We build automation for shipyards. Our yard customers weld stiffeners to flat panels by hand, one side at a time, and want a rail-travelling welding portal with two hanging six-axis arms and four scanning cameras.

1. Volume: 12 a year, each to order.
2. Work: weld both fillets of a stiffener in one pass, over at least 3.7 m across the hall. The seam lies 0.8 m above the floor.
3. Passage between the portal's two sides: at least 5.2 m.
4. Travel: at least 2.5 m on the first track section. The same track must later extend to runways of 12 to 36 m.
5. Speed: 500 mm/s along the track and 1000 mm/s across, with a safe stop at every end of travel.
6. Each arm carries 8 kg on an ISO 9409-1-50-4-M6 flange.
7. The cameras find the seams before welding and need 2 to 4 m to the work.
8. Welding: 300 A a torch, with 1.2 mm wire from 250 kg drums, 520 mm across and 1130 mm high.
9. Supply: 400 V three-phase from a 125 A socket; shielding gas and compressed air from the hall.
10. Room: at most 11.3 m wide and 4.5 m high. Portal and first track section together: at most 9.5 t.
11. Place: unheated hall, 0 to 35 °C, spatter and grinding dust, and a concrete floor that isn't flat.
12. An emergency stop within reach from the floor on each side, with two channels.

Our shop saws, cuts, bends, welds, turns, mills, grinds and paints, and can machine large weldments. Regular suppliers cast, forge, mould, print, spin and extrude, and sell us drives, guides, gears, electronics and welding equipment.

**Design reasoning**

**What the brief turns into**

The moving portal comes to about 5.4 t and the track to 3 t. These are estimates, and the drives and stops follow from them:
- At 0.5 m/s the portal holds 5400 × 0.5² / 2 = 675 J.
- A 35 K swing over the 6.5 m between the columns is 6500 × 0.000012 × 35 = 2.7 mm.
- The carriage with both arms is about 400 kg.

**Layout**

1. **The welding equipment rides along.** On the floor, the wire would need a liner as long as the runway, up to 36 m. So drum, power source, cooler and cabinet stand on a deck at each side.

2. **Two tracks under each side, 1.5 m apart.** With a single track under the column, about 0.5 t of equipment would hang 1.2 m outboard and twist the guide with some 6 kN·m. Two tracks carry the deck between them.

3. **One carriage for both arms.** Two carriages would need a second drive and would have to be kept in step along one seam. Here the arms' first axes are 240 mm apart along the beam, so one torch follows the other.

4. **Only the inner rails guide.** If everything were bolted solid, 2.7 mm of growth would bend each column by half of that. At 3EI/L³ = 16 kN/mm that is about 22 kN of side load. Instead, the outer keels and the right column's foot sit on bushes in slots that give 3 mm each way. The plate under each bush flange keeps 0.1 mm of play.

**Structure**

5. **Beam: S355 tube, 400 × 300 × 12 mm, 6 m long.** A box of four plates would need four 6 m seams and would pull crooked. With I = 3.6 × 10⁸ mm⁴, the carriage at mid-span bends it 3924 × 6500³ / (48 × 210,000 × 3.6 × 10⁸) = 0.3 mm. A thicker wall would only use up the mass limit.

6. **Columns: welded boxes, 260 × 650 mm, of 10 mm plate.** The long side lies along the tracks, where the whole beam brakes. The left column has a slot in its outer side, which gives access to the cables.

7. **Tracks.** A sole plate on levelling screws and grout takes up the floor. On it lie a bed, a seat ground on top and a size 45 profile rail.

**Moving 5.4 t and stopping it**

8. **Travel.** Each side has a 2 kW servo, a 35:1 reducer and a 35-tooth module 3 pinion.
   - Force: 6.4 × 35 × 0.9 / 0.0557 = 3.6 kN a side, and 7.2 kN at peak.
   - Stopping in 60 mm needs 5400 × 0.5² / 0.12 = 11.3 kN, against 14.5 kN from both.
   - The overtravel switch trips 100 mm before the buffer.
   - If it fails, each inner stop takes, with the motors off, half of the 675 J in 35 mm, which peaks at 19 kN.

9. **Cross axis.** Two size 35 rails stand 270 mm apart on the beam's front, so the arms' overhang becomes a push and a pull on the blocks.
   - Force: 9.5 × 7 × 0.9 / 0.0318 = 1.9 kN, and 5.6 kN at peak.
   - Stopping in 85 mm needs 400 × 1² / 0.17 = 2.4 kN. The switch trips 150 mm before the buffer.

**Arms light enough to hang in pairs**

10. Common bought welding arms reach 1.4 m and weigh about 150 kg. Ours come to about 64 kg each, with hollow links of cast aluminium A356 and a hollow drive in each joint. Upper arm 600 mm, forearm 388 mm, wrist to flange 160 mm.

Static torque with the arm level and 8 kg held 60 mm beyond the flange, with estimated link masses:

| Axis | Needed | Rated |
|---|---|---|
| J2 | 25.7 kg·m × 9.81 = 252 N·m | 500 N·m |
| J3 | 7.1 kg·m × 9.81 = 70 N·m | 250 N·m |
| J4, J5 | 2.0 kg·m × 9.81 = 20 N·m | 35 N·m |
| J6, load 100 mm off axis | 8 N·m | 22 N·m |

J1 is vertical and only accelerates. 500 N·m on about 22 kg·m² reaches 230°/s in 0.18 s.

11. J1 to J3 end at hardened pins that meet a steel block. The wrist axes have only the controller's limits.

**Wire, water and 15 motors' cables**

12. Motor cables run inside the arm as loose cores, which bear the twist. Wire, current, gas and water can't, so they hang outside in one 26 mm package, led by a ring on the elbow. Welding wire takes a set below a 105 mm radius, so its liners bend at 110 mm.

13. Rolling chains lead to the carriage and to both sides. Mains power enters on the left and reaches the right side through the beam. Each power source has its own work return, so no weld current crosses a bearing.

**Making it, at 12 a year**

- **Plates and enclosures:** laser- or plasma-cut, bent where needed, then welded. No tooling, so shapes stay flat or simply folded.
- **Beam, posts, bars, seats:** sawn stock, drilled where needed.
- **Large weldments:** stress-relieved first, then milled. The joint faces carry 5 mm of stock for the milling, and guide and arm seats 0.5 mm for grinding.
- **Arm links:** sand-cast on cores, 24 arms a year. This asks for draft and 2.5 mm of stock on machined faces.
- **Arm caps:** sintered nylon. **Drum cones:** spun stainless steel.
- **Bought:** rails, racks, reducers, motors, cameras, chains and welding equipment.

**Assembly and service**

1. Level, grout and anchor the tracks; fit rails, racks and blocks.
2. Set the bogies on the blocks. Set the pinion mesh from inside, through a hatch, where it can also be serviced.
3. Erect the columns, lift in the beam, square it, then tighten.
4. Fit carriage, cross drive and chain.
5. Build each arm on the bench, then hang it on two dowels and four M16 bolts.
6. Fit the camera bar, load the decks, lay the cables and test the stop circuit.
7. Calibrate torches and cameras to one frame.

**Check against the brief**

- Volume: met; no piece needs a mass-production tool.
- Both fillets, 3.7 m: met by reach, 4690 − 300 − 240 = 4150 mm between the switches. Both nozzles come to about 0.8 m, some 42° off plumb. Weld quality: to be tested.
- Passage: met, 5.88 m at the saddles' ears.
- Travel: met on the first section, 3010 − 200 = 2810 mm. Long runways: not met as drawn, and to be tested; rails and racks end short of the 4900 mm beds and must run through, and the chains must be longer and glide, as their upper runs now span 2.5 m at most.
- Speeds: met along the track, at the servos' rated 3000 rpm. Across needs 2100 rpm, over the rated 2010, so that servo's order must name it. Stops: met by the sums above; the cross buffer takes 200 J at 11.4 kN.
- Payload: met at rest, by the table above, on the flange asked for (four M6 on 50 mm). Fast moves and the drag of the hose package: to be tested.
- Cameras: distance met, 2.8 m. Seam finding: to be tested.
- Welding: the sources give 500 A and the torches take 350 A; met. Drums: met, 520 mm in a 522 mm ring.
- Supply: met by estimate; 80 kVA is 115 A of 125 A, and allows each power source 45 A, well over what it draws at 300 A a torch. Gas and air: met, a hose plug each.
- Room: met, 10.14 m wide and 4.07 m high. Mass: 8.4 t estimated, to be tested on the scales.
- Hall: growth met if the portal is set up at mid-range, 1.4 of 3 mm each way, which leaves 1.6 mm for errors in the tracks' gauge. Set up at 0 °C, it takes 2.7 mm and leaves 0.3 mm, so the right foot must then start 1.4 mm inboard. Cabinet heat at 35 °C: to be worked out. Dust and spatter: to be tested.
- Emergency stops: met, with two channels, 1.29 m above the floor on each cabinet's rear door.

**Trade-offs I accept, and one point still open**

- The beam hides what lies behind the cameras, and the carriage hides the strip below it. A full scan takes a second pass with the carriage moved.
- The arms share one space, and only the controller keeps them apart. It must also fold them high enough to cross stiffeners.
- The hose package allows about half a turn round shoulder and wrist. J6 can turn twice that, so the controller must hold it back.
- The third stop button, on the carriage, is 2.5 m up and serves only someone on a platform.
- The operator screen stands behind the deck equipment, partly hidden by the drum. Still open: it must move to the rear door, above the stop button.

design.py (build123d, millimetres) builds the pieces and their assembly, and ends with product, the parts list, where each made piece names the folder of its shop programs. Part 1 of 5:

FILE: design.py
"""Rail-travelling shipyard welding portal with two hanging six-axis arms and four scanning cameras."""

import functools
import math
from bisect import bisect
from collections import defaultdict
from itertools import accumulate
from types import SimpleNamespace as Sizes

from build123d import *


# ---------------------------------------------------------------- sizes
# x runs along the beam, y along the tracks. Sizes across the portal are those of its right side.

PITCH = {3: 0.5, 4: 0.7, 5: 0.8, 6: 1, 8: 1.25, 10: 1.5, 12: 1.75, 16: 2, 20: 2.5, 24: 3, 32: 1.5}  # ISO 261 coarse; M32 is the fine thread of connectors
CLEAR = {3: 3.4, 4: 4.5, 5: 5.5, 6: 6.6, 8: 9, 10: 11, 12: 13.5, 16: 17.5, 20: 22}  # ISO 273 medium
HEAD = {3: 5.5, 4: 7, 5: 8.5, 6: 10, 8: 13, 10: 16, 12: 18}  # ISO 4762
SHEET, BEND_R = 3, 3  # all enclosures and guards
GROUND = 0.5  # what is ground off the seats of guides and arms, on a weldment after it is stress-relieved and straightened
MILLED, SUNK = 5, 3  # what is first milled off a weldment's joint faces and the seats of its guides and drives, and how deep the bushes' seats lie
EDGE_BREAK = 0.3  # before coating, small cut pieces are tumbled and the others' edges are broken by hand; it is drawn on the larger plates and covers
# Screws are of class 10.9 or better and set with thread locker; on sheet, studs and nylon-insert nuts take their place.


def ring(circle, count, start=0):
    """Evenly spaced points on a bolt circle."""
    turns = [math.radians(start + 360 * k / count) for k in range(count)]
    return [(circle / 2 * math.cos(a), circle / 2 * math.sin(a)) for a in turns]


def row(pitch, count):
    return [pitch * (k - (count - 1) / 2) for k in range(count)]


def grid(xs, ys):
    return [(x, y) for x in xs for y in ys]


def corners(across, along):
    return grid(row(across, 2), row(along, 2))


# Tracks: one module of a runway that is laid 12 to 36 m long
INNER_X, OUTER_X, TRACK_Y, TRACK_L = 3250, 4750, -1350, 4900
SOLE_W, SOLE_T, BED_W, BED_T, SEAT_W, SEAT_T = 340, 20, 240, 20, 150, 40 - GROUND
BED_TOP = SOLE_T + BED_T
SEAT_TOP = BED_TOP + SEAT_T
ANCHORS = grid(row(286, 2), row(500, 10))  # for M20 floor anchors
JACKS = [(x, y + 70) for x, y in ANCHORS]  # for M16 levelling screws, which come out when the grout has set
BED_BOLTS = grid(row(196, 2), row(470, 10))
CLAMP_W, CLAMP_L, CLAMP_H, CLAMP_EDGE, CLAMP_SINK = 44, 150, 55, 5, (20, 13)
CLAMP_BOLTS = grid(row(196, 2), [-2360])
# Size 45 and size 35 profile rails; a screw stands in every fourth place of the standard pitch
TRACK_RAIL = Sizes(w=45, h=38, length=4665, screw=12, sink=17, holes=row(420, 12), block_w=86, block_l=139, top=60, gap=9.5, block_screw=10, block_holes=corners(60, 60), thread=17)
BEAM_RAIL = Sizes(w=34, h=29, length=5840, screw=8, sink=9, holes=row(320, 18), block_w=70, block_l=112, top=48, gap=7.5, block_screw=8, block_holes=corners(50, 50), thread=12)
# Helical module 3 racks with the catalogue's screw pitch; each is set true to its rail in ISO 273 coarse holes, and one dowel at its middle fixes it lengthwise
MODULE, HELIX, RACK_W, RACK_HOLE, RACK_SINK, RACK_PITCH = 3, 19.53, 29, 10, 9, 125
RACK_MID, RACK_DOWEL, DOWEL, DOWEL_L = RACK_W / 2 - MODULE, RACK_PITCH / 2, 10, 30
TRACK_RACK = Sizes(length=4440, holes=row(RACK_PITCH, 35), teeth=35, back=46, screw_l=30, dowel_l=DOWEL_L, dowel_depth=10)
BEAM_RACK = Sizes(length=5500, holes=row(RACK_PITCH, 43), teeth=20, back=-120, screw_l=40, dowel_l=35, dowel_depth=17)
for size in (TRACK_RACK, BEAM_RACK):
    size.pinion = round(MODULE * size.teeth / math.cos(math.radians(HELIX)), 2)  # pitch circle
TRAVEL_PINION_X = TRACK_RACK.back + RACK_W - MODULE + TRACK_RACK.pinion / 2
CROSS_PINION_Y = BEAM_RACK.back + RACK_W - MODULE + BEAM_RACK.pinion / 2
# An end stop takes 19 kN: half of the portal's 675 J, in 35 mm of its buffer
STOP_W, STOP_T, STOP_BASE, STOP_BOLTS, STOP_RIB, STOP_RIBS_X = 150, 8, 115, grid(row(90, 2), [45]), (105, 70), row(42, 2)
TRACK_STOP_RISE, BEAM_STOP_RISE = 80, 45  # each buffer is level with the plate that strikes it
BUFFER_D, BUFFER_L = 70, 60
STOP_AT = 2335  # each rail runs on under its buffers, so the blocks stay on it through their whole stroke
# An overtravel switch meets its flag so far before the buffer that the axis stops from full speed (travel in 60 mm, cross in 85),
# and stays on it through the buffer's stroke
FLAG_W, FLAG_L, FLAG_T, TRAVEL_TRIP, CROSS_TRIP, SWITCH, SWITCH_GAP = 24, 240, 15, 100, 150, (32, 40), 4
TRAVEL_SWITCH_X, TRAVEL_SWITCHES_Y, TRAVEL_SWITCH_BOLTS = -58, row(1100, 2), grid([0], row(56, 2))

# Bogies: two welded side members, three cross tubes and a deck
PAD_W, PAD_L, PAD_T, PAD_SINK = 570, 148, 21, (18, 11)
PAD_Z = SEAT_TOP + TRACK_RAIL.top
PAD_BOLTS = grid(row(510, 2), [0])
KEEL_Z, KEEL_T, KEEL_W = PAD_Z + PAD_T - GROUND, 20, 450
# Each bogie is guided by its inner rail alone. The outer keels, and the right column's foot, are bolted through bushes in greased slots
# and float across the tracks, so that neither the gauge nor the beam's growth with heat loads the blocks
# Under the bushes these plates are milled on both faces, and ground to the grip.
FLOAT, FLOAT_PLAY, BUSH_T, FLANGE_T, FLOAT_BAND = 3, 0.1, 5, 25, 0.03
PAD_BUSH, FOOT_BUSH = Sizes(screw=16, d=25, flange=40, grip=KEEL_T - GROUND - SUNK), Sizes(screw=20, d=29, flange=46, grip=FLANGE_T - SUNK)
BUSH_SEAT = (50, 44)  # in the outer keel; it leaves a bush's flange room to float
MEMBER_W, MEMBER_H, PLATE = 420, 370, 10
MEMBER_Z = KEEL_Z + KEEL_T
MEMBER_TOP = MEMBER_Z + MEMBER_H
INNER = Sizes(x=INNER_X, y=30, length=1540)
OUTER = Sizes(x=OUTER_X, y=30, length=1260)
END_INSET, GUSSET_W, GUSSET_H, GUSSET_AT = 30, 70, 210, 65
CROSS_TUBE = Sizes(w=100, h=250, wall=6, r=12, length=OUTER_X - INNER_X - MEMBER_W)
CROSS_TUBES = [(-525, MEMBER_TOP - 125), (585, MEMBER_TOP - 125), (250, MEMBER_Z + 130)]  # y, z
SADDLE_W, SADDLE_T, SADDLE_Y = 460, 20, (-770, 880)
SADDLE_TOP = MEMBER_TOP + SADDLE_T
DECK_X, DECK_Y, DECK_T = (INNER_X + SADDLE_W / 2, 4990), (-610, 680), 8
DECK_TOP = MEMBER_TOP + DECK_T
EAR, EAR_OUT = 120, 80
DECK_PINS, SADDLE_PIN = [(5025, -520), (5025, 600), (3640, 655)], (-265, 720)
TALL_PIN, SHORT_PIN = Sizes(foot=66, cone=130, d=32, h=200), Sizes(foot=46, cone=30, d=28, h=130)
DRIVE_PLATE, DRIVE_T, DRIVE_BOLTS, DRIVE_WINDOW = (190, 250), 15, corners(90, 200), 138
MESH_HOLE, MESH_WASHER = 16, (25, 4)  # the plate's bolts stand in wide holes of the keel, and set the pinion's mesh from inside
GEAR_PILOT, GEAR_BOLTS, GEAR_SQUARE, GEAR_SHAFT = 110, ring(130, 4, 45), 116, 32  # size 115 planetary flange
HATCH, HATCH_BOLTS, DRAIN_AT = (300, 330), corners(270, 300), (-120, 300)  # the travel motor and its mesh are reached by the hatch
TRAVEL_MOTOR = Sizes(square=130, d=126, length=200, flange=14, shaft=22, nose=45, pilot=110, screw=8, bolts=ring(145, 4, 45))  # 130 servo flange
CROSS_MOTOR = Sizes(square=176, d=168, length=250, flange=14, shaft=35, nose=70, pilot=114.3, screw=12, bolts=ring(200, 4, 45))  # 180 servo flange
HUB_WALL, PINCH_Z, SLIT_L = 19, -15, 26  # the reducers' clamping hubs
TRAVEL_GEAR_H, CROSS_GEAR_AXIS, CROSS_GEAR_REACH = 130, 70, 260
GUARD_W, GUARD_H, GUARD_D, GUARD_Z, GUARD_BOLTS = 250, 110, 80, 270, grid(row(150, 2), [0])
BUMPER_Z = 430

# Columns and beam
COLUMN_W, COLUMN_D, COLUMN_TOP = 260, 650, 2870
FOOT_W, FOOT_D, FOOT_SEAT = 300, 850, 70
FOOT_BOLTS = grid(row(72, 4), row(770, 2))
COLUMN_Z = SADDLE_TOP + FLANGE_T
COLUMN_H = COLUMN_TOP - PLATE - COLUMN_Z
SLOT_W, SLOT_L, SLOT_Z, SLOT_Y, RUNGS_Z = 210, 930, 1590, -50, (1440, 1770)
CABLE_WAY, CHEEK_WAY, CLEANER_WAY = 150, (450, 445), (175, 380)
BEAM = Sizes(w=300, h=400, wall=12, r=24, length=6000, z=2650)
BEAM_TOP, BEAM_BOTTOM = BEAM.z + BEAM.h / 2, BEAM.z - BEAM.h / 2
JOINT_W, JOINT_H, JOINT_BOLTS = 520, 420, grid(row(450, 2), row(100, 4))
STUB_L = INNER_X - COLUMN_W / 2 - BEAM.length / 2 - 2 * FLANGE_T
STUB_RIB_W, STUB_RIBS_Z = 100, row(200, 2)
WAY_W, WAY_T, WAY_L, WAYS_Z = 70, 20 - GROUND, BEAM_RAIL.length + 40, [BEAM.z + z for z in row(270, 2)]
WAY_FACE = -BEAM.w / 2 - WAY_T
RACK_WAY_W, RACK_WAY_T = 30, 7  # the beam's rack lies on a strip that is milled true to the rail ways
RACK_WAY_TOP = BEAM_TOP + RACK_WAY_T
CROSS_RANGE, STOP_Y = (-1680, 3010), 60
CHAIN = Sizes(w=110, h=60, radius=225, x=-3480, y=415, end=-2880, head=(140, 85), drop=97, slope=(60, 460))  # the standing loop over the duct
CHAIN_BOLTS, CAP_BOLTS = grid([CHAIN.end + 20], row(70, 2)), grid(row(70, 2), [285])
CLEANER_Z, LYING_CLEANER, CLEANER_BOLTS, SHELF_W, SHELF_D, SHELF_T = 1000, (INNER_X + 200, 1600), [(-60, -95), (60, -95)], 170, 170, 6

# Camera bar
POST_X, POST_D, POST_WALL, POST_FOOT, POST_FOOT_T, POST_BOLTS = 2925, 88.9, 5, (140, 220), 15, corners(100, 170)
POST_RIB = (60, 80)
BAR = Sizes(w=80, h=80, wall=6, r=12, length=5760, z=3750)
SLEEVE = Sizes(w=90, h=90, wall=4, r=8, length=470, inboard=195, bolts=(-160, -80))
SLEEVE_Z = BAR.z + (SLEEVE.h - BAR.h) / 2 - SLEEVE.wall
BAR_CLAMP, POST_COLLAR = Sizes(w=110, h=110, wall=8, r=16, length=130), Sizes(d=101.6, wall=5.6, length=60)
POST_L = SLEEVE_Z - SLEEVE.h / 2 - BEAM_TOP - POST_FOOT_T
CAMERAS_X, CAMERA_Y, CAMERA, CAMERA_WAY = row(1230, 4), -200, (230, 130, 110), 16
BRACKET_W, BRACKET_T, BRACKET_BOLTS, CAMERA_BOLTS = 160, 8, grid(row(120, 2), [-16]), corners(110, 80)
GRIP_W, GRIP_H, GRIP_BAR, GRIP_Y = 120, 105, 18, 18
BEACON_BOLTS = grid(row(96, 2), [0])

# Carriage; x from its middle
CARRIAGE_X, CARRIAGE_W, CARRIAGE_T, BLOCKS_X = -460, 580, 25 - GROUND, row(460, 2)
CARRIAGE_BACK = WAY_FACE - BEAM_RAIL.top
CARRIAGE_FRONT = CARRIAGE_BACK - CARRIAGE_T
CARRIAGE_Z = (2420, 2890)
CARRIAGE_MID = sum(CARRIAGE_Z) / 2
TOP_T, TOP_Y, HANGER_T, HANGER_X, HANGER_Y = 15, (-367, 240), 25, (-380, 215), (-470, 120)
TOP_Z, HANGER_Z = CARRIAGE_Z[1] + TOP_T, CARRIAGE_Z[0] - HANGER_T
RIBS_X, RIB_T, NOSE_X, NOSE_Y = (-60, 165), 12, (-80, 185), -355
PEDESTAL = Sizes(w=220, h=220, wall=8, r=16, length=145, flange=250, flange_t=20 - GROUND, ports=(0, 60))
CROSS_PINION_X, CROSS_FOOT, CROSS_BOLTS, MESH_SET = -190, 14, corners(146, 146), 6
LOOM_WAY, SEAT_EDGE = 80, -190  # the looms go down through the pedestal; the hanger is ground behind that line
NOSE_WAY, NOTCH_X, TOW_X, HOSE_WAY = (-20, -300), -130, 200, (-218, -300)  # cable ways
CROSS_STOPS = [CARRIAGE_X + edge + end + side * BUFFER_L for side, edge, end in zip((-1, 1), HANGER_X, CROSS_RANGE)]
RED_FEEDER = Sizes(w=245, d=150, h=285, x=120, z=2780, bolts=[(-85, -165), (20, -165)])
BLACK_FEEDER = Sizes(w=185, d=140, h=310, x=-190, z=2730, bolts=[(60, -175), (20, -175)])
STOP_BOX, STOP_BOX_BOLTS = (30, 2490), grid(row(130, 2), [0])
VALVE_AT, VALVE_BOLTS = (130, -275), grid(row(196, 2), [0])
BOOSTER_AT, BOOSTER_BOLTS = (-60, 125), grid([0], row(160, 2))
OILER_AT, OILER_BOLTS = (-225, 105), grid([0], row(100, 2))
FILTER_AT, FILTER_BOLTS, FILTER_PORTS = (-160, -390), grid(row(100, 2), [0]), grid(row(36, 2), [-26])
SWITCHES_AT, SWITCH_BOLTS = [(HANGER_X[0] + 30, -30), (HANGER_X[1] - 30, -30)], grid([0], row(28, 2))
BOARD, BOARD_T, BOARD_HOLES, BOARD_RISE, BOARD_Z, HEADER_H = (110, 150), 1.6, corners(100, 140), 10, 180, 10

# Rolling cable chains: one behind the beam, and one under each bogie. Their upper runs span 2.4 and 2.5 m at most
ROLLING = Sizes(w=140, h=56, wall=8, floor=6, radius=125, end=60, lower=200, upper=15, bolts=grid([-30], row(108, 2)))
ROLLING_H = 2 * ROLLING.radius + ROLLING.h
TOW_POST, TOW_BOLTS, TOW_PLATE = Sizes(w=60, h=100, wall=6, r=12, length=ROLLING.w), grid([0], row(70, 2)), (70, 15)
TROUGH = Sizes(w=ROLLING.w + 2 * (SHEET + 1), h=70, y=245, z=CARRIAGE_Z[1] - TOW_POST.h - ROLLING_H - SHEET, x=280, length=1800, count=3, arm_w=(240, 50), arm_t=6, arm_leg=70, anchors=row(700, 3))
TROUGHS_X = [TROUGH.x + x for x in row(TROUGH.length + 2, TROUGH.count)]
TROUGH_ARMS = [middle + x for middle in TROUGHS_X for x in row(1100, 2)]
BEAM_WAY, BEAM_WAY_X, BEAM_WAYS_Z = 50, -280, (2600, 2670)  # the right side's hoses and cables leave the beam here
RUNWAY_X, RUNWAY_LEAD, TRAVEL_ANCHOR, TOW_Y = 4200, 70, 150, CROSS_TUBES[1][0] + CROSS_TUBE.w / 2
TRAVEL_RANGE = [TRACK_Y - INNER.y + end * (STOP_AT - BUFFER_L - INNER.length / 2) for end in (-1, 1)]
CROSS_TOW, TRAVEL_TOW = CARRIAGE_X + TOW_X + ROLLING.end / 2, TOW_Y + TOW_PLATE[0]
CROSS_ANCHOR = CROSS_TOW + sum(CROSS_RANGE) / 2 + ROLLING.upper - ROLLING.lower

# Deck equipment
DRUM_D, DRUM_H, DRUM_AT, DRUM_RIM, RING_T = 520, 1130, (4700, -260), 15, 15
CONE_D, CONE_H, CONE_TIP, CONE_T, CONE_HOLE, CONE_BEND = 490, 375, 30, 2, 12, 8
SOURCE, SOURCE_AT, SOURCE_BOLTS = (360, 650, 660), (4120, -270), grid(row(500, 2), [32])
TRAY_H = 55
SOURCE_WAY, COOLER_WAY = (SOURCE_AT[0], SOURCE_AT[1] + 250), (4005, 350)  # through the deck
PUSHER, PUSHER_AT, PUSHER_BOLTS = (100, 110, 190), (4485, 110), grid([0], row(150, 2))  # pushes the wire from behind its drum
COOLER, COOLER_AT, COOLER_BOLTS = (330, 200, 760), (4005, 520), grid([0], row(224, 2))  # stands clear of the power source's outlet
PLUG_R, PLUG_AT, RETURN_R, RETURN_X, HOSE_R, HOSES_X = 65, (-3700, 1270), 18, 4000, 12, (-3900, -3850)  # on the floor behind the bogies
LIP, DOOR_BOLT = 38, 24
# How a door is fitted: its edge from the box's side, its gap to the frame, its gasket's free thickness and width, and its lap over the upper sill
HINGED, SCREWED, PLAIN = Sizes(inset=22, gap=4, gasket=6, band=12, lap=35), Sizes(inset=10, gap=2.5, gasket=3, band=22, lap=25), Sizes(inset=10, gap=0, gasket=0, band=0)
HINGE = Sizes(d=14, h=50, pin=7, pin_l=20, out=8, opens=120)  # the doors lift off their hinges
CABINET = Sizes(w=600, d=420, h=1200, at=(4480, 460), door=(15, 1150), bolts=corners(500, 370), way=120, fit=HINGED, fascia=False)
MAIN = Sizes(**{**vars(CABINET), "fascia": True})  # the left one. Both open to the back, where nothing stands in the way
FASCIA, FASCIA_BOLTS, FASCIA_WAY = (580, 1170), corners(530, 1110), (60, 500)
DUCT = Sizes(w=560, d=440, h=1790, at=(-INNER_X, 660), door=(15, 1730), bolts=corners(340, 300), way=CABLE_WAY, fit=HINGED)
RACK = Sizes(w=600, d=400, h=1270, at=(4120, 35), door=(830, 1255), bolts=corners(550, 240), way=0, fit=PLAIN)
JUNCTION = Sizes(w=200, d=130, h=290, at=(95, -50), door=(8, 282), bolts=corners(110, 50), way=0, fit=SCREWED)
GLAND, GLAND_Z, ROOF_WAY, ROOF_WAYS = 60, 55, 20, grid(row(100, 2), [0])  # in the junction box
TERMINALS, TERMINALS_Z, TERMINAL_BOLTS = (76, 64, 30), 68, grid([0], row(86, 2))  # on its side wall
HOOD_H, HOOD_BOLTS, HOOD_WAY = 50, grid(row(300, 2), [-30]), 120
PANEL, PANELS_AT, PANEL_BOLTS, KNOB_STUD = (230, 200), grid(row(250, 2), [70]), grid([0], row(160, 2)), (4, 6)
FAN, FAN_BOLTS = (470, 180, 90), grid(row(440, 2), [0])
OUTLET, OUTLET_Z, OUTLET_BOLTS = (320, 160, 22), -425, grid(row(296, 2), [0])  # the fan blows filtered air in, which leaves by this filter
SCREEN, SCREEN_Z, SCREEN_BOLTS = (380, 260), 390, grid(row(350, 2), [0])
# Units on each cabinet's back wall: width, height, depth, x, z
ARM_AMPLIFIER, AXIS_AMPLIFIER = Sizes(w=460, h=260, d=240, at=[(0, 950)]), Sizes(w=90, h=230, d=200, at=[(-180, 600), (-70, 600)])
COMPUTER, SUPPLY = Sizes(w=200, h=230, d=150, at=[(120, 600)]), Sizes(w=110, h=130, d=130, at=[(-160, 300)])
CONTACTOR, BREAKERS = Sizes(w=180, h=130, d=120, at=[(100, 300)]), Sizes(w=90, h=130, d=90, at=[(-47, 300)])
SAFETY = Sizes(w=60, h=AXIS_AMPLIFIER.h, d=120, at=AXIS_AMPLIFIER.at[1:])  # on the right, in the second amplifier's place
# On each cabinet's door, from its middle, within reach from the floor
HANDLE_AT, HANDLE_BOLTS, CABINET_STOP = (CONTACTOR.at[0][0], CONTACTOR.at[0][1] - sum(CABINET.door) / 2), grid([0], row(84, 2)), (0, 150)
# Earth studs, each with its own lug
WALL_EARTH, DOOR_EARTH, JUNCTION_EARTH, DECK_EARTH, LUG_T, LUG_L = (-40, 150), (-190, -250), (50, 88), (CABINET.at[0] - 150, CABINET.at[1] + 20), 1, 22

# Arm drives. Each is a cartridge: a hollow reducer with its output bearing and seal, and behind it a can with
# a frameless motor, a bearing, a brake and an encoder. z = 0 is the seat in the housing; the output looks to +z.
# A dowel clocks it in its housing (case_pin: size, length, depth), and another its link on the output; ring is the steel under the hub's screw heads.
# Each hub's dowel is pressed into its link on the bench, so that no press force goes through a reducer's bearing.
LARGE = Sizes(name="Large", flange=170, circle=154, screw=8, count=8, screw_l=55, lip=8, case=30, depth=50, ledge=20, race=138,
              output=122, out_circle=100, out_screw=10, out_count=6, out_l=35, seat=16, can=128, stator=115, stack=42, gap=70, floor=12,
              shaft=40, bore=32, way=36, bearing=52, brake=100, brake_l=18, encoder_l=8, back_circle=88, back_screw=4, back_l=35,
              ring=5, case_pin=(8, 30, 10), hub_pin=(10, 24), stop_pin=(12, 45), block_pin=(8, 40), block_w=15,
              ratio=105, rated=500, peak=1200, grams=(7400, 1850), motor="1.8 kW 6 N m, 4500 rpm at most", gear="cycloidal reducer size 170")
MEDIUM = Sizes(name="Medium", flange=140, circle=127, screw=6, count=6, screw_l=45, lip=6, case=26, depth=44, ledge=16, race=114,
               output=100, out_circle=82, out_screw=8, out_count=6, out_l=30, seat=16, can=106, stator=94, stack=38, gap=58, floor=11,
               shaft=35, bore=29, way=31, bearing=47, brake=86, brake_l=18, encoder_l=8, back_circle=74, back_screw=4, back_l=35,
               ring=5, case_pin=(6, 24, 8), hub_pin=(8, 20), stop_pin=(10, 40), block_pin=(6, 35), block_w=12,
               ratio=89, rated=250, peak=600, grams=(4300, 1200), motor="1 kW 3.6 N m, 4500 rpm at most", gear="cycloidal reducer size 140")
SMALL = Sizes(name="Small", flange=90, circle=81, screw=4, count=6, screw_l=25, lip=4, case=12, depth=26, ledge=12, race=72,
              output=63, out_circle=50, out_screw=6, out_count=4, out_l=20, seat=14, can=68, stator=60, stack=24, gap=38, floor=10,
              shaft=25, bore=21, way=24, bearing=37, brake=62, brake_l=16, encoder_l=6, back_circle=50, back_screw=3, back_l=30,  # the output has the bolt circle of ISO 9409-1-50-4-M6
              ring=0, case_pin=(4, 16, 6), hub_pin=(6, 12),
              ratio=80, rated=35, peak=90, grams=(850, 380), motor="0.2 kW 0.64 N m, 6000 rpm at most", gear="strain wave reducer size 20")
PROUD, PILOT, BEARING_W = 5, 3, 7  # the output stands PROUD of the rim, PILOT deep in its link
K5, N7, INPUT_FIT, PINION_FIT, GLUE, PLAY = 0.012, 0.01, 0.04, 0.05, 0.06, 0.1  # on the diameter; the first four are tight
HUB_PLAY = 0.15  # of a hub's pilot; it takes up the scatter of the dowel's place
TUBE_GAP, TUBE_WALL = 0.3, 0.5  # each reducer's centre tube keeps the cables off the rotor shaft
GAP = PROUD - PILOT
LEAD_SLOT, FLANGE_RECESS, FLANGE_DEPTH = 6, 31.5, 6  # the motor's leads lie inside the can's diameter; the recess is that of ISO 9409-1-50-4-M6
for size in (LARGE, MEDIUM, SMALL):
    size.bolts, size.out_bolts = ring(size.circle, size.count, 180 / size.count), ring(size.out_circle, size.out_count, 180 / size.out_count)
    size.gears, size.back_bolts = size.name, ring(size.back_circle, 3, 90)
    size.case_dowel, size.hub_dowel = [(size.circle / 2, 0)], [(size.out_circle / 2, 0)]
    size.stack_z = -2 - size.stack
    size.floor_z = size.stack_z - 3
    size.can_z = size.floor_z - size.floor
    size.brake_z = size.can_z - size.brake_l
    size.end_z = size.brake_z - size.encoder_l
    size.tip_z = size.lip + size.case / 2
    size.top_z = size.depth + PROUD
ROLL = Sizes(**{**vars(SMALL), "gears": "Roll", "ratio": 50, "rated": 22, "peak": 60})  # the flange turns faster

# Arm links. A housing has a barrel along y, with its output to +y, and a neck along z. The links are closed, and their caps are set on with flange sealant.
LARGE_CAP, MEDIUM_CAP, SMALL_CAP = Sizes(r=98, h=20), Sizes(r=80, h=20), Sizes(r=54, h=18)
CAP_LIP, CAP_WALL, CAP_SEAT, CORE_R = 9, 3, 5, 3
for size in (LARGE_CAP, MEDIUM_CAP, SMALL_CAP):
    size.mouth, size.bolts = size.r - 20, ring(2 * size.r - 26, 3, 30)
SHOULDER = Sizes(barrel=LARGE, neck=LARGE, cap=LARGE_CAP, front=85, back=85, wall=7, rim=255, blend=6, skin=[(76, 0), (76, 112), (93, 160), (93, 255)])
ELBOW = Sizes(barrel=MEDIUM, neck=SMALL, cap=MEDIUM_CAP, front=85, back=72, wall=6, rim=170, blend=6, skin=[(62, 0), (62, 90), (66, 105), (66, 170)])
WRIST = Sizes(barrel=SMALL, neck=SMALL, cap=SMALL_CAP, front=52, back=62, wall=5, rim=155, blend=4, skin=[(43, 0), (43, 76), (52, 102), (52, 155)])
BASE_H, BASE_SQUARE, BASE_T, BASE_R, BASE_CORNER, BASE_BOLTS = 83, 230, 20, 93, 36, corners(176, 176)
BASE_FLOOR, BASE_COLLAR, DRIVER_WAY, STOCK = 62, 210, 12, 2.5  # STOCK is cast on each face that is machined
BASE_INSIDE, BASE_MOUTH = 75, 81  # the wall is thick enough to feed the floor's rim from the risers on the flange
BASE_DOWELS, SOCKET = grid([-55], row(196, 2)), Sizes(thread=32, d=40, length=50, z=38, wall=12, depth=21)  # each arm's connector is in its base's side
UPPER_ARM, HUB_H, HUB_FLOOR, ARM_WALL, VENT = 600, 60, 15, 7, (320, 16)
VENT_FLOOR, RIB_LEAN, VENT_HOLE, VENT_HOLES = HUB_H - 10, 55, 12, [(UPPER_ARM / 2 + x, 0) for x in row(200, 2)]
UPPER_ROWS = [(45, -84, 84, 4, 56), (130, -81, 81, 3, 58), (215, -77, 77, 2, 59), (300, -74, 74, 2, 59), (385, -71, 71, 2, 59), (470, -68, 68, 3, 58), (560, -65, 65, 4, 56)]
FOREARM, CUFF_R, CUFF_L, CHEEK_H, FOREARM_WALL = 388, 65, 22, 56, 6
FOREARM_L, CHEEK_Y = FOREARM - ELBOW.rim - GAP, WRIST.front + GAP
FOREARM_ROWS = [(16, -61, 61, -61, 61), (45, -42, 72, -59, 59), (74, -2, 90, -57, 57), (103, 35, 103, -55, 55), (132, 53, 109, -53, 53), (161, 57, 109, -50, 50), (190, 58, 106, -44, 44)]
DRIVER_PLUG, DRIVER_PLUGS_X = 22, (59, 87)  # close the ways for the driver, on the far and on the cheek's side
MOUNT_D, MOUNT_L, HOLDER_L, NECK_L, NECK_BEND = 92, 60, 70, 60, 22
INLET = Sizes(d=30, length=62, z=MOUNT_L + 48, lean=55, turn=300)  # where the hose package enters the torch
GUIDE = Sizes(z=ELBOW.rim - 32, spot=2.5, stem=52, bore=40, ring=9, thread=12)  # leads the package past each elbow
# Where each arm hangs, and its six angles as drawn; 0 is straight down
ARMS = {"left": Sizes(at=(-210, -60), z=HANGER_Z + GROUND, base="Yellow arm base", pose=(-52, 23, -89, -10, -65, -25)),
        "right": Sizes(at=(30, -330), z=HANGER_Z - PEDESTAL.length - PEDESTAL.flange_t, base="Black arm base", pose=(-35, -21, 75, 133, -45, 120))}
BEND_RATIO, ARM_BEND, TIER, LEAD, LOOM, WATER, LINER, PACKAGE = 3.3, 22, 10, 1.8, 18, 13, 10, 26  # cables and hoses
WIRE_BEND = 110  # 1.2 mm welding wire takes a set under 105
# Each hose package is 0.3 m longer than its longest straight way, which lets it wind half a turn round shoulder and wrist; the cell's programs keep within that
PACKAGES = {"left": Sizes(hang=[(*HOSE_WAY, 2240), (-75, -170, 2110), (70, 300, 1780)], guide=(-260, 200), inlet=80),
            "right": Sizes(hang=[(215, -492, 2080), (290, 90, 1730), (400, -110, 1470)], guide=(-190, 90), inlet=130)}
PARKED = {"left": (-20, 45, -70, 0, -40, 0), "right": (-10, -45, 70, 180, -40, 180)}  # out of the cameras' view
WELDING = {"left": (-90, 25, -53, 0, -8, 0), "right": (-90, -33, 45, 180, 53, 180)}  # on both sides of a web that runs along the beam
APART = {"left": (-105, 0, 0, 0, 0, 0), "right": (75, 0, 0, 0, 0, 0)}  # back to back. The arms share one room: elsewhere the controller keeps them apart
# J1 to J3 end at hard stops: a hardened pin, set with retaining compound in a boss of the link, meets the tooth of a block
# that is dowelled to the reducer and lies under two of its screws
# The controller stops just short of them. It takes the zero of J1 to J3 from these stops, and that of the wrist from a gauge on the dowelled tool flange.
STOP_BLOCK, STOP_BOSS = Sizes(place=2, foot=3, h=13, cheek=1.5, play=1, longer_screw=5), Sizes(side=8, nose=4, length=45, draft=1.5)
STOP_CLEAR, STOP_PLAY, STOP_OVERRUN = 1, 0.03, 5.5  # of a pin over the screw heads and in its hole, and of the drill past its boss
HARD_DOWELS = [pin for size in (LARGE, MEDIUM) for pin in (size.stop_pin, size.block_pin)]
for size in (LARGE, MEDIUM):
    size.stop_angle = 2 * math.degrees(math.asin((HEAD[size.screw] + size.stop_pin[0]) / 2 / size.circle))
    size.stop_at = STOP_BLOCK.place * 360 / size.count
    size.stop_depth = size.stop_pin[1] - (size.depth + GAP) + (size.lip + size.case + size.screw + STOP_CLEAR)
    size.block_bolts, size.block_dowel = [size.bolts[0], size.bolts[-1]], ring(size.circle, 1, size.stop_at)
LIMITS, SPEEDS = (180 - LARGE.stop_angle, 118, 120, 190, 140, 360), (230, 220, 230, 420, 420, 630)
STOP_PINS = [ring(LARGE.circle, 1, LARGE.stop_at)] + [[ring(size.circle, 1, size.stop_at + turn + way * (limit + size.stop_angle))[0] for way in (-1, 1)]
                                                      for size, turn, limit in ((LARGE, -90, LIMITS[1]), (MEDIUM, 90, LIMITS[2]))]

# ---------------------------------------------------------------- features that many pieces share

ON_FLOOR = (Align.CENTER, Align.CENTER, Align.MIN)


def level(z):
    return Plane.XY.offset(z)


def facing(origin, normal, x_dir):
    return Plane(origin=origin, x_dir=x_dir, z_dir=normal)


def outline(points, on=Plane.XY, radius=0):
    """A closed sketch through the points, with all its corners rounded if a radius is given."""
    with BuildSketch(on) as sketch:
        with BuildLine():
            Polyline(*points, close=True)
        make_face()
        if radius:
            fillet(sketch.vertices(), radius)
    return sketch.sketch


def oblong(width, height, at=(0, 0), on=Plane.XY, radius=0):
    with BuildSketch(on) as sketch:
        with Locations(at):
            RectangleRounded(width, height, radius) if radius else Rectangle(width, height)
    return sketch.sketch


def between(xs, ys, on=Plane.XY, radius=0):
    return oblong(xs[1] - xs[0], ys[1] - ys[0], (sum(xs) / 2, sum(ys) / 2), on, radius)


def discs(d, points=((0, 0),), on=Plane.XY):
    with BuildSketch(on) as sketch:
        with Locations(*points):
            Circle(d / 2)
    return sketch.sketch


def slots(length, width, points=((0, 0),), on=Plane.XY, angle=0):
    with BuildSketch(on) as sketch:
        with Locations(*points):
            SlotOverall(length, width, rotation=angle)
    return sketch.sketch


def raise_by(sketch, on, height, mode=Mode.ADD, taper=0):
    extrude(sketch, amount=abs(height), dir=on.z_dir * math.copysign(1, height), mode=mode, taper=taper)


def pad(sketch, height, on=Plane.XY, taper=0):
    raise_by(sketch, on, height, taper=taper)


def pocket(sketch, depth, on=Plane.XY):
    raise_by(sketch, on, -depth, Mode.SUBTRACT)


def pierce(sketch, reach=60):
    extrude(sketch, amount=reach, both=True, mode=Mode.SUBTRACT)


def holes(d, points=((0, 0),), on=Plane.XY, depth=None):
    """Holes into a face, or through the plate that lies on it."""
    pocket(discs(d, points, on), depth, on) if depth else pierce(discs(d, points, on))


def blind_threads(d, points, on, depth):
    holes(d, points, on, depth)
    holes(round(d - PITCH[d], 1), points, on, depth + 3 * PITCH[d])


def break_rim(part, roots=()):
    """Breaks both edges of a plate's outline, but not the roots of its steps."""
    cut = [e for wall in part.faces() if wall.bounding_box().size.Z > 2 * GROUND for e in wall.edges()]
    chamfer([e for face in part.faces().filter_by(Plane.XY) for e in face.outer_wire().edges() if e in cut and e not in roots], EDGE_BREAK)


def spin(points, mode=Mode.ADD):
    """A ring or shaft about z, from its corners: (radius, z), or (radius, z, fillet)."""
    with BuildSketch(Plane.XZ) as sketch:
        with BuildLine():
            Polyline(*[point[:2] for point in points], close=True)
        make_face()
        for r, z, edge in (point for point in points if len(point) > 2):
            fillet(sketch.vertices().sort_by_distance((r, z))[0], edge)
    revolve(sketch.sketch, Axis.Z, mode=mode)


def annulus(outer, inner, z0, z1, mode=Mode.ADD):
    spin([(inner / 2, z0), (outer / 2, z0), (outer / 2, z1), (inner / 2, z1)], mode)


def folded(path, on=Plane.XY, t=SHEET, radius=BEND_R):
    """The section of a bent sheet, from the corners of its middle line."""
    with BuildSketch(on) as sketch:
        with BuildLine():
            FilletPolyline(*path, radius=radius + t / 2)
        trace(line_width=t)
    return sketch.sketch


def hollow_section(tube, on):
    with BuildSketch(on) as sketch:
        RectangleRounded(tube.w, tube.h, tube.r)
        RectangleRounded(tube.w - 2 * tube.wall, tube.h - 2 * tube.wall, tube.r - tube.wall, mode=Mode.SUBTRACT)
    return sketch.sketch


def footed(bolts, size, d=8, high=8):
    """A mounting foot with its screw holes."""
    xs, ys = zip(*bolts)
    pad(oblong(max(xs) - min(xs) + size, max(ys) - min(ys) + size, radius=5), high)
    holes(CLEAR[d], bolts, level(high), high)


def moved(points, by):
    return [(x + by[0], y + by[1]) for x, y in points]


def along_y(ys, x=0):
    return [(x, y) for y in ys]


def along_x(xs, y=0):
    return [(x, y) for x in xs]


# ---------------------------------------------------------------- tracks


def make_sole_plate():
    with BuildPart() as part:
        pad(oblong(SOLE_W, TRACK_L), SOLE_T)
        holes(CLEAR[20], ANCHORS)
        chamfer(part.edges().filter_by(GeomType.CIRCLE).group_by(Axis.Z)[-1], EDGE_BREAK)
        holes(16, JACKS)
        holes(12, BED_BOLTS)
        break_rim(part)
    return part.part


def make_track_bed():
    with BuildPart() as part:
        pad(oblong(BED_W, TRACK_L), BED_T)
        holes(CLEAR[12], BED_BOLTS)
        holes(12, along_y(TRACK_RAIL.holes) + CLAMP_BOLTS)
    return part.part


def make_rail_seat(rack=False):
    with BuildPart() as part:
        pad(oblong(SEAT_W, TRACK_L), SEAT_T)
        holes(CLEAR[12], along_y(TRACK_RAIL.holes))
        holes(12, [(x, end * (STOP_AT + y)) for x, y in STOP_BOLTS for end in (-1, 1)])
        if rack:
            holes(8, along_y(TRACK_RACK.holes, TRACK_RACK.back + RACK_MID))
            holes(DOWEL, [(TRACK_RACK.back + RACK_MID, RACK_DOWEL)])
    return part.part


def make_rack_seat():
    return make_rail_seat(rack=True)


def make_end_clamp():
    with BuildPart() as part:
        pad(oblong(CLAMP_W, CLAMP_L), CLAMP_H)
        chamfer(part.edges().filter_by(Axis.Y).group_by(Axis.Z)[-1], CLAMP_EDGE)
        holes(CLEAR[12])
        holes(CLAMP_SINK[0], on=level(CLAMP_H), depth=CLAMP_SINK[1])
    return part.part


def make_end_stop(rise=TRACK_STOP_RISE):
    """An angle whose upright, at y = 0, carries the buffer."""
    middle, shoulder, top = STOP_T / 2, 50, rise + BUFFER_D / 2
    with BuildPart() as part:
        extrude(folded([(middle, top), (middle, middle), (STOP_BASE, middle)], Plane.YZ, STOP_T, 12), amount=STOP_W / 2, both=True)
        for side in (-1, 1):
            pierce(outline([(side * STOP_W / 2, shoulder), (side * 30, top), (side * STOP_W / 2, top)], Plane.XZ), 10)
        holes(CLEAR[12], STOP_BOLTS)
        holes(CLEAR[10], [(0, rise)], Plane.XZ)
    return part.part


def make_beam_stop():
    return make_end_stop(BEAM_STOP_RISE)


def make_stop_rib():
    """Stands in the angle; its heel clears the bend."""
    (reach, top), heel = STOP_RIB, STOP_T + 14
    with BuildPart() as part:
        pad(outline([(heel, STOP_T), (reach, STOP_T), (reach, STOP_T + 10), (STOP_T + 10, top), (STOP_T, top), (STOP_T, heel)]), PLATE)
    return part.part


def make_switch_flag():
    with BuildPart() as part:
        pad(oblong(FLAG_W, FLAG_L), FLAG_T)
    return part.part


def make_buffer():
    with BuildPart() as part:
        Cylinder(BUFFER_D / 2, BUFFER_L, align=ON_FLOOR)
        fillet(part.edges().sort_by(Axis.Z)[-1], 12)
        holes(10, on=level(16), depth=16)
    return part.part


def rail_section(rail, play=0.0):
    half, h = rail.w / 2 + play, rail.h + play
    right = [(half, 0), (half, 0.3 * h), (half - 5, 0.45 * h), (half - 5, 0.6 * h), (half, 0.75 * h), (half, h)]
    return outline(right + [(-x, z) for x, z in reversed(right)], Plane.XZ)


def make_rail(rail):
    with BuildPart() as part:
        extrude(rail_section(rail), amount=rail.length / 2, both=True)
        holes(CLEAR[rail.screw], along_y(rail.holes))
        holes(HEAD[rail.screw] + 2, along_y(rail.holes), level(rail.h), rail.sink)
    return part.part


def make_block(rail):
    with BuildPart() as part:
        pad(oblong(rail.block_w, rail.block_l - 36, on=level(rail.gap)), rail.top - rail.gap)
        pad(oblong(rail.block_w - 2, rail.block_l, on=level(rail.gap)), rail.top - rail.gap - 2)  # end seals and scrapers
        pierce(rail_section(rail, 0.05), rail.block_l)
        holes(rail.block_screw, rail.block_holes, level(rail.top), rail.thread)
    return part.part


def make_rack(rack):
    """Drawn to its pitch line, with its back on x = 0."""
    spots = along_y(rack.holes, RACK_MID)
    with BuildPart() as part:
        pad(between((0, RACK_W - MODULE), (-rack.length / 2, rack.length / 2)), RACK_W)
        holes(RACK_HOLE, spots)
        holes(15, spots, level(RACK_W), RACK_SINK)
        holes(DOWEL, [(RACK_MID, RACK_DOWEL)])
    return part.part


def make_pinion(rack):
    """Drawn to its pitch circle."""
    with BuildPart() as part:
        annulus(rack.pinion - 0.4, GEAR_SHAFT, 0, RACK_W - 2)
        pierce(between((0, GEAR_SHAFT / 2 + 3.3), (-5, 5)))  # DIN 6885 keyway
    return part.part


# ---------------------------------------------------------------- bogies


def pads_y(member):
    return row(member.length - PAD_L, 2)


def make_block_pad(stock=0):
    with BuildPart() as part:
        pad(oblong(PAD_W, PAD_L, on=level(-stock), radius=15), PAD_T + 2 * stock)
        holes(CLEAR[10], TRACK_RAIL.block_holes)
        holes(PAD_SINK[0], TRACK_RAIL.block_holes, level(PAD_T), PAD_SINK[1])
        holes(16, PAD_BOLTS)
    return part.part


def float_slot(bush):
    return bush.d + 0.3 + 2 * FLOAT, bush.d + 0.3


def float_slots(bush, points):
    pierce(slots(*float_slot(bush), points))


def make_float_bush(bush):
    """The bolt clamps the bush; the plate under its flange keeps FLOAT_PLAY."""
    top = bush.grip + FLOAT_PLAY
    with BuildPart() as part:
        spin([(CLEAR[bush.screw] / 2, 0), (bush.d / 2 - 0.5, 0), (bush.d / 2, 0.5), (bush.d / 2, top), (bush.flange / 2, top), (bush.flange / 2, top + BUSH_T), (CLEAR[bush.screw] / 2, top + BUSH_T)])
    return part.part


def make_pad_bush():
    return make_float_bush(PAD_BUSH)


def make_foot_bush():
    return make_float_bush(FOOT_BUSH)


def keel_seats(member):
    """The two strips of the underside that are ground for the pads."""
    return [(y - PAD_L / 2 - 5, y + PAD_L / 2 + 5) for y in pads_y(member)]


def pad_bolts(member):
    return [at for y in pads_y(member) for at in moved(PAD_BOLTS, (0, y))]


def make_keel(member, ground=True):
    with BuildPart() as part:
        pad(oblong(KEEL_W, member.length), KEEL_T)
        for y in pads_y(member):
            pad(oblong(PAD_W, PAD_L, (0, y), radius=15), KEEL_T)
        holes(40, along_y(row(2 * DRAIN_AT[1], 2), DRAIN_AT[0]))  # drains, vents and cable way
        if member is INNER:
            holes(CLEAR[16], pad_bolts(member))
            pierce(oblong(DRIVE_WINDOW, DRIVE_WINDOW, (TRAVEL_PINION_X, 0), radius=4))
            holes(MESH_HOLE, moved(DRIVE_BOLTS, (TRAVEL_PINION_X, 0)))
            holes(4, [p for y in TRAVEL_SWITCHES_Y for p in moved(TRAVEL_SWITCH_BOLTS, (TRAVEL_SWITCH_X, y))])
        for ys in keel_seats(member) if ground else ():
            pocket(between((-PAD_W, PAD_W), ys, level(GROUND)), GROUND)
        break_rim(part)
        for at in pad_bolts(member) if ground and member is OUTER else ():
            float_slots(PAD_BUSH, [at])
            pocket(oblong(*BUSH_SEAT, at, level(KEEL_T), PAD_BUSH.flange / 2), SUNK)
    return part.part


def make_inner_keel():
    return make_keel(INNER)


def make_outer_keel():
    return make_keel(OUTER)


def make_cheek(member, opening=None):
    with BuildPart() as part:
        pad(oblong(member.length, MEMBER_H), PLATE)
        holes(400, along_x(row(member.length + 370, 2), 60))
        if opening == "way":
            holes(CABLE_WAY, [(CHEEK_WAY[0] - member.y, CHEEK_WAY[1] - MEMBER_Z - MEMBER_H / 2)])
        if opening == "hatch":
            pierce(oblong(HATCH[0] - 60, HATCH[1] - 60, radius=40))
            holes(6, HATCH_BOLTS)
        break_rim(part)
    return part.part


def make_inner_cheek():
    return make_cheek(INNER, "hatch")


def make_hatch():
    with BuildPart() as part:
        pad(oblong(*HATCH, radius=15), SHEET)
        holes(CLEAR[6], HATCH_BOLTS)
        break_rim(part)
    return part.part


def make_cable_cheek():
    return make_cheek(INNER, "way")


def make_outer_cheek():
    return make_cheek(OUTER)


def make_member_end(front=False):
    middle = MEMBER_Z + MEMBER_H / 2
    with BuildPart() as part:
        pad(oblong(MEMBER_W - 2 * PLATE, MEMBER_H), PLATE)
        if front:
            holes(8, moved(GUARD_BOLTS, (0, GUARD_Z - middle)))
            holes(10, [(0, BUMPER_Z - middle)])
    return part.part


def make_member_front():
    return make_member_end(front=True)


def make_gusset():
    with BuildPart() as part:
        pad(outline([(0, 0), (GUSSET_W, 0), (GUSSET_W, 60), (18, GUSSET_H), (0, GUSSET_H)]), PLATE)
    return part.part


def make_cross_tube():
    with BuildPart() as part:
        extrude(hollow_section(CROSS_TUBE, Plane.YZ), amount=CROSS_TUBE.length / 2, both=True)
        holes(10, on=level(-CROSS_TUBE.h / 2))  # vent
    return part.part


def make_saddle():
    """The top of the inner member, on which the column stands."""
    with BuildPart() as part:
        pad(between((-SADDLE_W / 2, SADDLE_W / 2), SADDLE_Y), SADDLE_T)
        for y in (SADDLE_PIN[1], -SADDLE_PIN[1] + 40):
            pad(oblong(2 * EAR_OUT, EAR, (-SADDLE_W / 2, y), radius=15), SADDLE_T)
        holes(20, FOOT_BOLTS)
        holes(CLEAR[12], [SADDLE_PIN])
        holes(CABLE_WAY)
        holes(8, moved(DUCT.bolts, (0, DUCT.at[1])))
        holes(DUCT.way, [(0, DUCT.at[1])])
        holes(25, grid(row(2 * CLEANER_WAY[0], 2), [CLEANER_WAY[1]]))
        break_rim(part)
    return part.part


def make_deck():
    with BuildPart() as part:
        pad(between(DECK_X, DECK_Y), DECK_T)
        for x, y in DECK_PINS[:2]:
            pad(oblong(2 * EAR_OUT, EAR, (DECK_X[1], y), radius=15), DECK_T)
        holes(CLEAR[12], DECK_PINS)
        holes(8, moved(CABINET.bolts, CABINET.at) + moved(COOLER_BOLTS, COOLER_AT) + moved(RACK.bolts, RACK.at) + moved(PUSHER_BOLTS, PUSHER_AT))
        holes(CABINET.way + 10, [CABINET.at])
        holes(GLAND, [SOURCE_WAY, COOLER_WAY, PUSHER_AT])
        holes(5, [DECK_EARTH])
        break_rim(part)
    return part.part


def make_pin(pin):
    """A corner post; it carries no load."""
    with BuildPart() as part:
        spin([(0, 0), (pin.foot / 2, 0), (pin.foot / 2, 20), (pin.d / 2, pin.cone), (pin.d / 2, pin.h - 3), (pin.d / 2 - 3, pin.h), (0, pin.h)])
        blind_threads(12, [(0, 0)], Plane.XY.reverse(), 26)
    return part.part


def make_tall_pin():
    return make_pin(TALL_PIN)


def make_short_pin():
    return make_pin(SHORT_PIN)


def make_guard():
    side = (GUARD_W - SHEET) / 2
    with BuildPart() as part:
        extrude(folded([(-side, GUARD_D), (-side, SHEET / 2), (side, SHEET / 2), (side, GUARD_D)], Plane.XZ), amount=GUARD_H / 2, both=True)
        rim, inner = (GUARD_H + SHEET) / 2 + BEND_R + 4, GUARD_W / 2 - 15
        extrude(folded([(-20, SHEET / 2), (rim, SHEET / 2), (rim, GUARD_D)], Plane.YZ), amount=inner, both=True)
        holes(CLEAR[8], GUARD_BOLTS, level(SHEET), SHEET)
        pierce(slots(GUARD_W - 80, 18, [(0, 30)]), SHEET)
    return part.part


def make_bumper():
    with BuildPart() as part:
        Cylinder(55, 50, align=ON_FLOOR)
        fillet(part.edges().sort_by(Axis.Z)[-1], 15)
        pad(discs(10), -12)
    return part.part


def make_drive_plate():
    with BuildPart() as part:
        pad(oblong(*DRIVE_PLATE, radius=12), DRIVE_T)
        holes(GEAR_PILOT + 0.5)
        holes(CLEAR[8], GEAR_BOLTS)
        holes(10, DRIVE_BOLTS)
    return part.part


def make_sleeve_washer(outer, inner, high):
    with BuildPart() as part:
        annulus(outer, inner, 0, high)
    return part.part


def make_tow_plate():
    """Draws the runway's chain; y = 0 is the face of the rear cross tube."""
    with BuildPart() as part:
        pad(between((-ROLLING.w / 2, ROLLING.w / 2), (0, TOW_PLATE[0])), TOW_PLATE[1])
        holes(5, [(y, TOW_PLATE[0] + x) for x, y in ROLLING.bolts])
    return part.part

def make_tray():
    side = SOURCE[0] / 2 + SHEET / 2
    with BuildPart() as part:
        extrude(folded([(-side, TRAY_H), (-side, SHEET / 2), (side, SHEET / 2), (side, TRAY_H)], Plane.XZ), amount=SOURCE[1] / 2, both=True)
        pierce(discs(CLEAR[8], SOURCE_BOLTS, Plane.YZ), SOURCE[0])
        holes(GLAND, [(0, SOURCE_WAY[1] - SOURCE_AT[1])])
    return part.part


def make_drum_ring():
    with BuildPart() as part:
        annulus(DRUM_D + 50, DRUM_D + 2, 0, RING_T)
        break_rim(part)
    return part.part


# ---------------------------------------------------------------- columns and beam


def foot_seats():
    """The two ends of the floating foot's top that are ground for the bushes"""
    return [(y - FOOT_SEAT, y + FOOT_SEAT) for y in row(FOOT_D, 2)]


def make_column_foot(floating=False, ground=False):
    with BuildPart() as part:
        pad(oblong(FOOT_W, FOOT_D, radius=15), FLANGE_T)
        float_slots(FOOT_BUSH, FOOT_BOLTS) if floating else holes(CLEAR[20], FOOT_BOLTS)
        holes(CABLE_WAY)
        for ys in foot_seats() if ground else ():
            pocket(between((-FOOT_W, FOOT_W), ys, level(FLANGE_T)), SUNK)
        break_rim(part, part.edges().filter_by(Axis.X).group_by(Axis.Z)[1].sort_by(SortBy.LENGTH)[-2:] if ground else ())
    return part.part


def make_floating_foot():
    return make_column_foot(floating=True, ground=True)


def make_column_side(opening=None):
    """x runs along the tracks, y up from the foot."""
    with BuildPart() as part:
        pad(between((-COLUMN_D / 2, COLUMN_D / 2), (0, COLUMN_H)), PLATE)
        if opening == "slot":
            pierce(oblong(SLOT_W, SLOT_L, (SLOT_Y, SLOT_Z - COLUMN_Z), radius=80))
        if opening == "way":
            holes(CABLE_WAY, [(0, BEAM.z - COLUMN_Z)])
        break_rim(part)
    return part.part


def make_slotted_side():
    return make_column_side("slot")


def make_inner_side():
    return make_column_side("way")


def make_column_face():
    with BuildPart() as part:
        pad(between((PLATE - COLUMN_W / 2, COLUMN_W / 2 - PLATE), (0, COLUMN_H)), PLATE)
    return part.part


def make_diaphragm():
    with BuildPart() as part:
        pad(oblong(COLUMN_W - 2 * PLATE, COLUMN_D - 2 * PLATE), PLATE)
        pierce(oblong(CABLE_WAY, 400, radius=40))
    return part.part


def make_rung():
    """A tie bar for the cables behind the slot."""
    with BuildPart() as part:
        pad(oblong(COLUMN_D - 2 * PLATE, 150), PLATE)
    return part.part


def make_column_cap():
    with BuildPart() as part:
        pad(oblong(COLUMN_W, COLUMN_D), PLATE)
        holes(6, CAP_BOLTS)
        break_rim(part)
    return part.part


def make_stub():
    with BuildPart() as part:
        extrude(hollow_section(BEAM, Plane.YZ), amount=STUB_L / 2, both=True)
    return part.part


def make_stub_rib():
    with BuildPart() as part:
        pad(oblong(STUB_L, STUB_RIB_W), PLATE)
    return part.part


def make_joint_plate(hole):
    with BuildPart() as part:
        pad(oblong(JOINT_W, JOINT_H, radius=15), FLANGE_T)
        holes(hole, JOINT_BOLTS)
        holes(CABLE_WAY)
        break_rim(part)
    return part.part


def make_stub_flange():
    return make_joint_plate(20)


def make_beam_flange():
    return make_joint_plate(CLEAR[20])


def make_beam():
    top = level(BEAM.h / 2)
    with BuildPart() as part:
        extrude(hollow_section(BEAM, Plane.YZ), amount=BEAM.length / 2, both=True)
        holes(8, along_x(BEAM_RACK.holes, BEAM_RACK.back + RACK_MID), top)
        holes(DOWEL, [(-RACK_DOWEL, BEAM_RACK.back + RACK_MID)], top)
        pierce(discs(BEAM_WAY, [(BEAM_WAY_X, z - BEAM.z) for z in BEAM_WAYS_Z], Plane.XZ.offset(-BEAM.w / 2)))
        for side, stop in zip((-1, 1), CROSS_STOPS):
            holes(12, moved(POST_BOLTS, (side * POST_X, 0)), top)
            holes(40, [(side * POST_X, 0)], top)
            holes(12, [(stop + side * y, STOP_Y + x) for x, y in STOP_BOLTS], level(-BEAM.h / 2))
    return part.part


def make_rail_way():
    with BuildPart() as part:
        pad(oblong(WAY_W, WAY_L), WAY_T)
        holes(8, along_y(BEAM_RAIL.holes))
    return part.part


def make_rack_way():
    """x = 0 is the rack's back."""
    with BuildPart() as part:
        pad(oblong(RACK_WAY_W, BEAM_RACK.length, (RACK_W / 2, 0)), RACK_WAY_T)
        holes(CLEAR[8], along_y(BEAM_RACK.holes, RACK_MID))
        holes(DOWEL, [(RACK_MID, RACK_DOWEL)])
    return part.part


def make_trough_arm(middle=TROUGH.y, tip=TROUGH.arm_w[1], bolts=()):
    """An angle whose upright, at y = 0, is welded to the beam's back."""
    reach, root, t = middle + TROUGH.w / 2 - BEAM.w / 2, TROUGH.arm_w[0], TROUGH.arm_t
    with BuildPart() as part:
        extrude(folded([(t / 2, TROUGH.arm_leg), (t / 2, t / 2), (reach, t / 2)], Plane.YZ, t, 10), amount=root / 2, both=True)
        for side in (-1, 1):
            pierce(outline([(side * root / 2, 50), (side * root / 2, reach), (side * tip / 2, reach)]))
        if bolts:
            holes(5, moved(bolts, (0, middle - BEAM.w / 2)))
    return part.part


def make_chain_arm():
    """Carries the end of the standing loop."""
    return make_trough_arm(CHAIN.y, 100, [(0, y) for x, y in CHAIN_BOLTS])


def make_trough(anchor=CROSS_ANCHOR - TROUGH.x, floor=False, edge=EDGE_BREAK):
    """anchor: where the chain's fixed end stands, on two studs."""
    side = (TROUGH.w - SHEET) / 2
    with BuildPart() as part:
        extrude(folded([(-side, TROUGH.h), (-side, SHEET / 2), (side, SHEET / 2), (side, TROUGH.h)], Plane.YZ), amount=TROUGH.length / 2, both=True)
        holes(5, moved(ROLLING.bolts, (anchor, 0)))
        if floor:
            holes(CLEAR[8], along_x(TROUGH.anchors))
        if edge:
            chamfer((part.faces().group_by(Axis.Z)[-1] + part.faces().filter_by(Axis.X)).edges(), edge)
    return part.part


def make_floor_trough(edge=EDGE_BREAK):
    return make_trough(RUNWAY_LEAD - TROUGH.length / 2, floor=True, edge=edge)


def make_chain_end():
    """The end bracket of a rolling chain, whose comb grips the lines; the links leave it toward +x."""
    with BuildPart() as part:
        pad(between((-ROLLING.end, 0), (-ROLLING.w / 2, ROLLING.w / 2)), ROLLING.h)
        chamfer(part.edges().filter_by(Axis.X).group_by(Axis.Z)[0], BEND_R)
        pocket(oblong(3 * ROLLING.end, ROLLING.w - 2 * ROLLING.wall, on=level(ROLLING.h)), ROLLING.h - ROLLING.floor)
        holes(CLEAR[5], ROLLING.bolts)
    return part.part


def make_chain_bow():
    """The links that are in the bend, and those that always lie before it. It rolls along the trough at half the speed of the chain's moving end."""
    centre, r, h = (0, ROLLING_H / 2), ROLLING.radius, ROLLING.h
    with BuildPart() as part:
        for width, depth, mode in ((ROLLING.w, h, Mode.ADD), (ROLLING.w - 2 * ROLLING.wall, h - 2 * ROLLING.floor, Mode.SUBTRACT)):
            with BuildSketch(Plane.XZ):
                with Locations(centre):
                    Circle(r + depth / 2)
                    Circle(r - depth / 2, mode=Mode.SUBTRACT)
                    Rectangle(2 * r, 4 * r, align=(Align.MAX, Align.CENTER), mode=Mode.SUBTRACT)
                for z, run in ((h / 2, ROLLING.lower), (ROLLING_H - h / 2, ROLLING.upper)):
                    with Locations((0, z)):
                        Rectangle(run - 1, depth, align=(Align.MAX, Align.CENTER))
            extrude(amount=width / 2, both=True, mode=mode)
        for side in row(ROLLING.w, 2):  # the links' edges clear the trough's corners
            pierce(outline([(side - BEND_R, 0), (side + BEND_R, 0), (side, BEND_R)], Plane.YZ), 2 * r)
        with BuildSketch(Plane.XZ):  # windows between the cross bars
            for turn in row(30, 6):
                with Locations(Pos(*centre) * Rot(0, 0, turn) * Pos(r, 0)):
                    Rectangle(h + 10, 34)
        extrude(amount=ROLLING.w / 2 - ROLLING.wall - 4, both=True, mode=Mode.SUBTRACT)
        pierce(discs(14, moved(ring(2 * r, 12, -60)[:5], centre), Plane.XZ), ROLLING.w)  # link pins
    return part.part


def make_tow_post():
    """Hangs under the carriage's top, and draws the cross chain; x runs across the chain."""
    with BuildPart() as part:
        extrude(hollow_section(TOW_POST, Plane.YZ), amount=TOW_POST.length / 2, both=True)
        holes(8, [(y, x) for x, y in TOW_BOLTS], level(TOW_POST.h / 2), 10)
        holes(5, [(y, 0) for x, y in ROLLING.bolts], level(10 - TOW_POST.h / 2), 10)
    return part.part


def make_chain():
    """The standing loop that leads the lines from the duct to the back of the beam; y = 0 is its middle and z = 0 its underside."""
    r, h, half = CHAIN.radius, CHAIN.h, CHAIN.w / 2
    centre = (CHAIN.x, CHAIN.drop + r + h / 2)
    run = [(CHAIN.x, CHAIN.drop), (CHAIN.x + CHAIN.slope[0], CHAIN.drop), (CHAIN.x + CHAIN.slope[1], 0), (CHAIN.end, 0)]
    column, cap = (-INNER_X, -CHAIN.y), level(COLUMN_TOP - TROUGH.z)
    with BuildPart() as part:
        pad(between((CHAIN.x + r - 55, CHAIN.x + r + CHAIN.head[0] - 55), (COLUMN_D / 2 + 5 - CHAIN.y, half + 6), level(centre[1]), 12), CHAIN.head[1])
        pad(oblong(110, 80, (column[0], column[1] + CAP_BOLTS[0][1] + 20), cap, 8), 10)
        holes(CLEAR[6], moved(CAP_BOLTS, column), cap)
        for width, depth, mode in ((half, h, Mode.ADD), (half - 8, h - 12, Mode.SUBTRACT)):
            with BuildSketch(Plane.XZ):
                with Locations(centre):
                    Circle(r + depth / 2)
                    Circle(r - depth / 2, mode=Mode.SUBTRACT)
                    Rectangle(2 * r, 2 * r, align=(Align.MIN, Align.MAX), mode=Mode.SUBTRACT)
                Polygon(*[(x, z + (h - depth) / 2) for x, z in run], *[(x, z + (h + depth) / 2) for x, z in reversed(run)], align=None)
            extrude(amount=width, both=True, mode=mode)
        pad(between((CHAIN.end, CHAIN.end + 40), (-half, half)), 6)  # end bracket
        holes(CLEAR[5], CHAIN_BOLTS)
        turns = range(45, 270, 18)
        with BuildSketch(Plane.XZ):  # windows between the cross bars
            for turn in turns:
                with Locations(Pos(*centre) * Rot(0, 0, turn) * Pos(r, 0)):
                    Rectangle(h + 10, 30)
        extrude(amount=half - 12, both=True, mode=Mode.SUBTRACT)
        pierce(discs(14, moved(ring(2 * r, 20)[2:16], centre), Plane.XZ), CHAIN.w)  # link pins
    return part.part


def make_cleaner_shelf():
    middle = SHELF_T / 2
    with BuildPart() as part:
        extrude(folded([(-middle, -SHELF_D), (-middle, -middle), (-SHELF_D, -middle)], Plane.YZ, SHELF_T, 8), amount=SHELF_W / 2, both=True)
        holes(6, CLEANER_BOLTS)
    return part.part


def make_torch_cleaner():
    with BuildPart() as part:
        pad(oblong(150, 130, (0, -95), radius=8), 10)
        pad(oblong(96, 110, (0, -95), radius=8), 200)
        pad(discs(44, [(0, -115)]), 250)  # nozzle clamp and reamer
        holes(28, [(0, -115)], level(250), 40)
        pad(oblong(70, 26, (0, -58)), 235)  # wire cutter
        holes(CLEAR[6], CLEANER_BOLTS)
    return part.part


# ---------------------------------------------------------------- camera bar


def make_post_foot():
    with BuildPart() as part:
        pad(oblong(*POST_FOOT, radius=15), POST_FOOT_T)
        holes(CLEAR[12], POST_BOLTS)
        holes(40)
    return part.part


def make_post():
    with BuildPart() as part:
        annulus(POST_D, POST_D - 2 * POST_WALL, 0, POST_L)
    return part.part
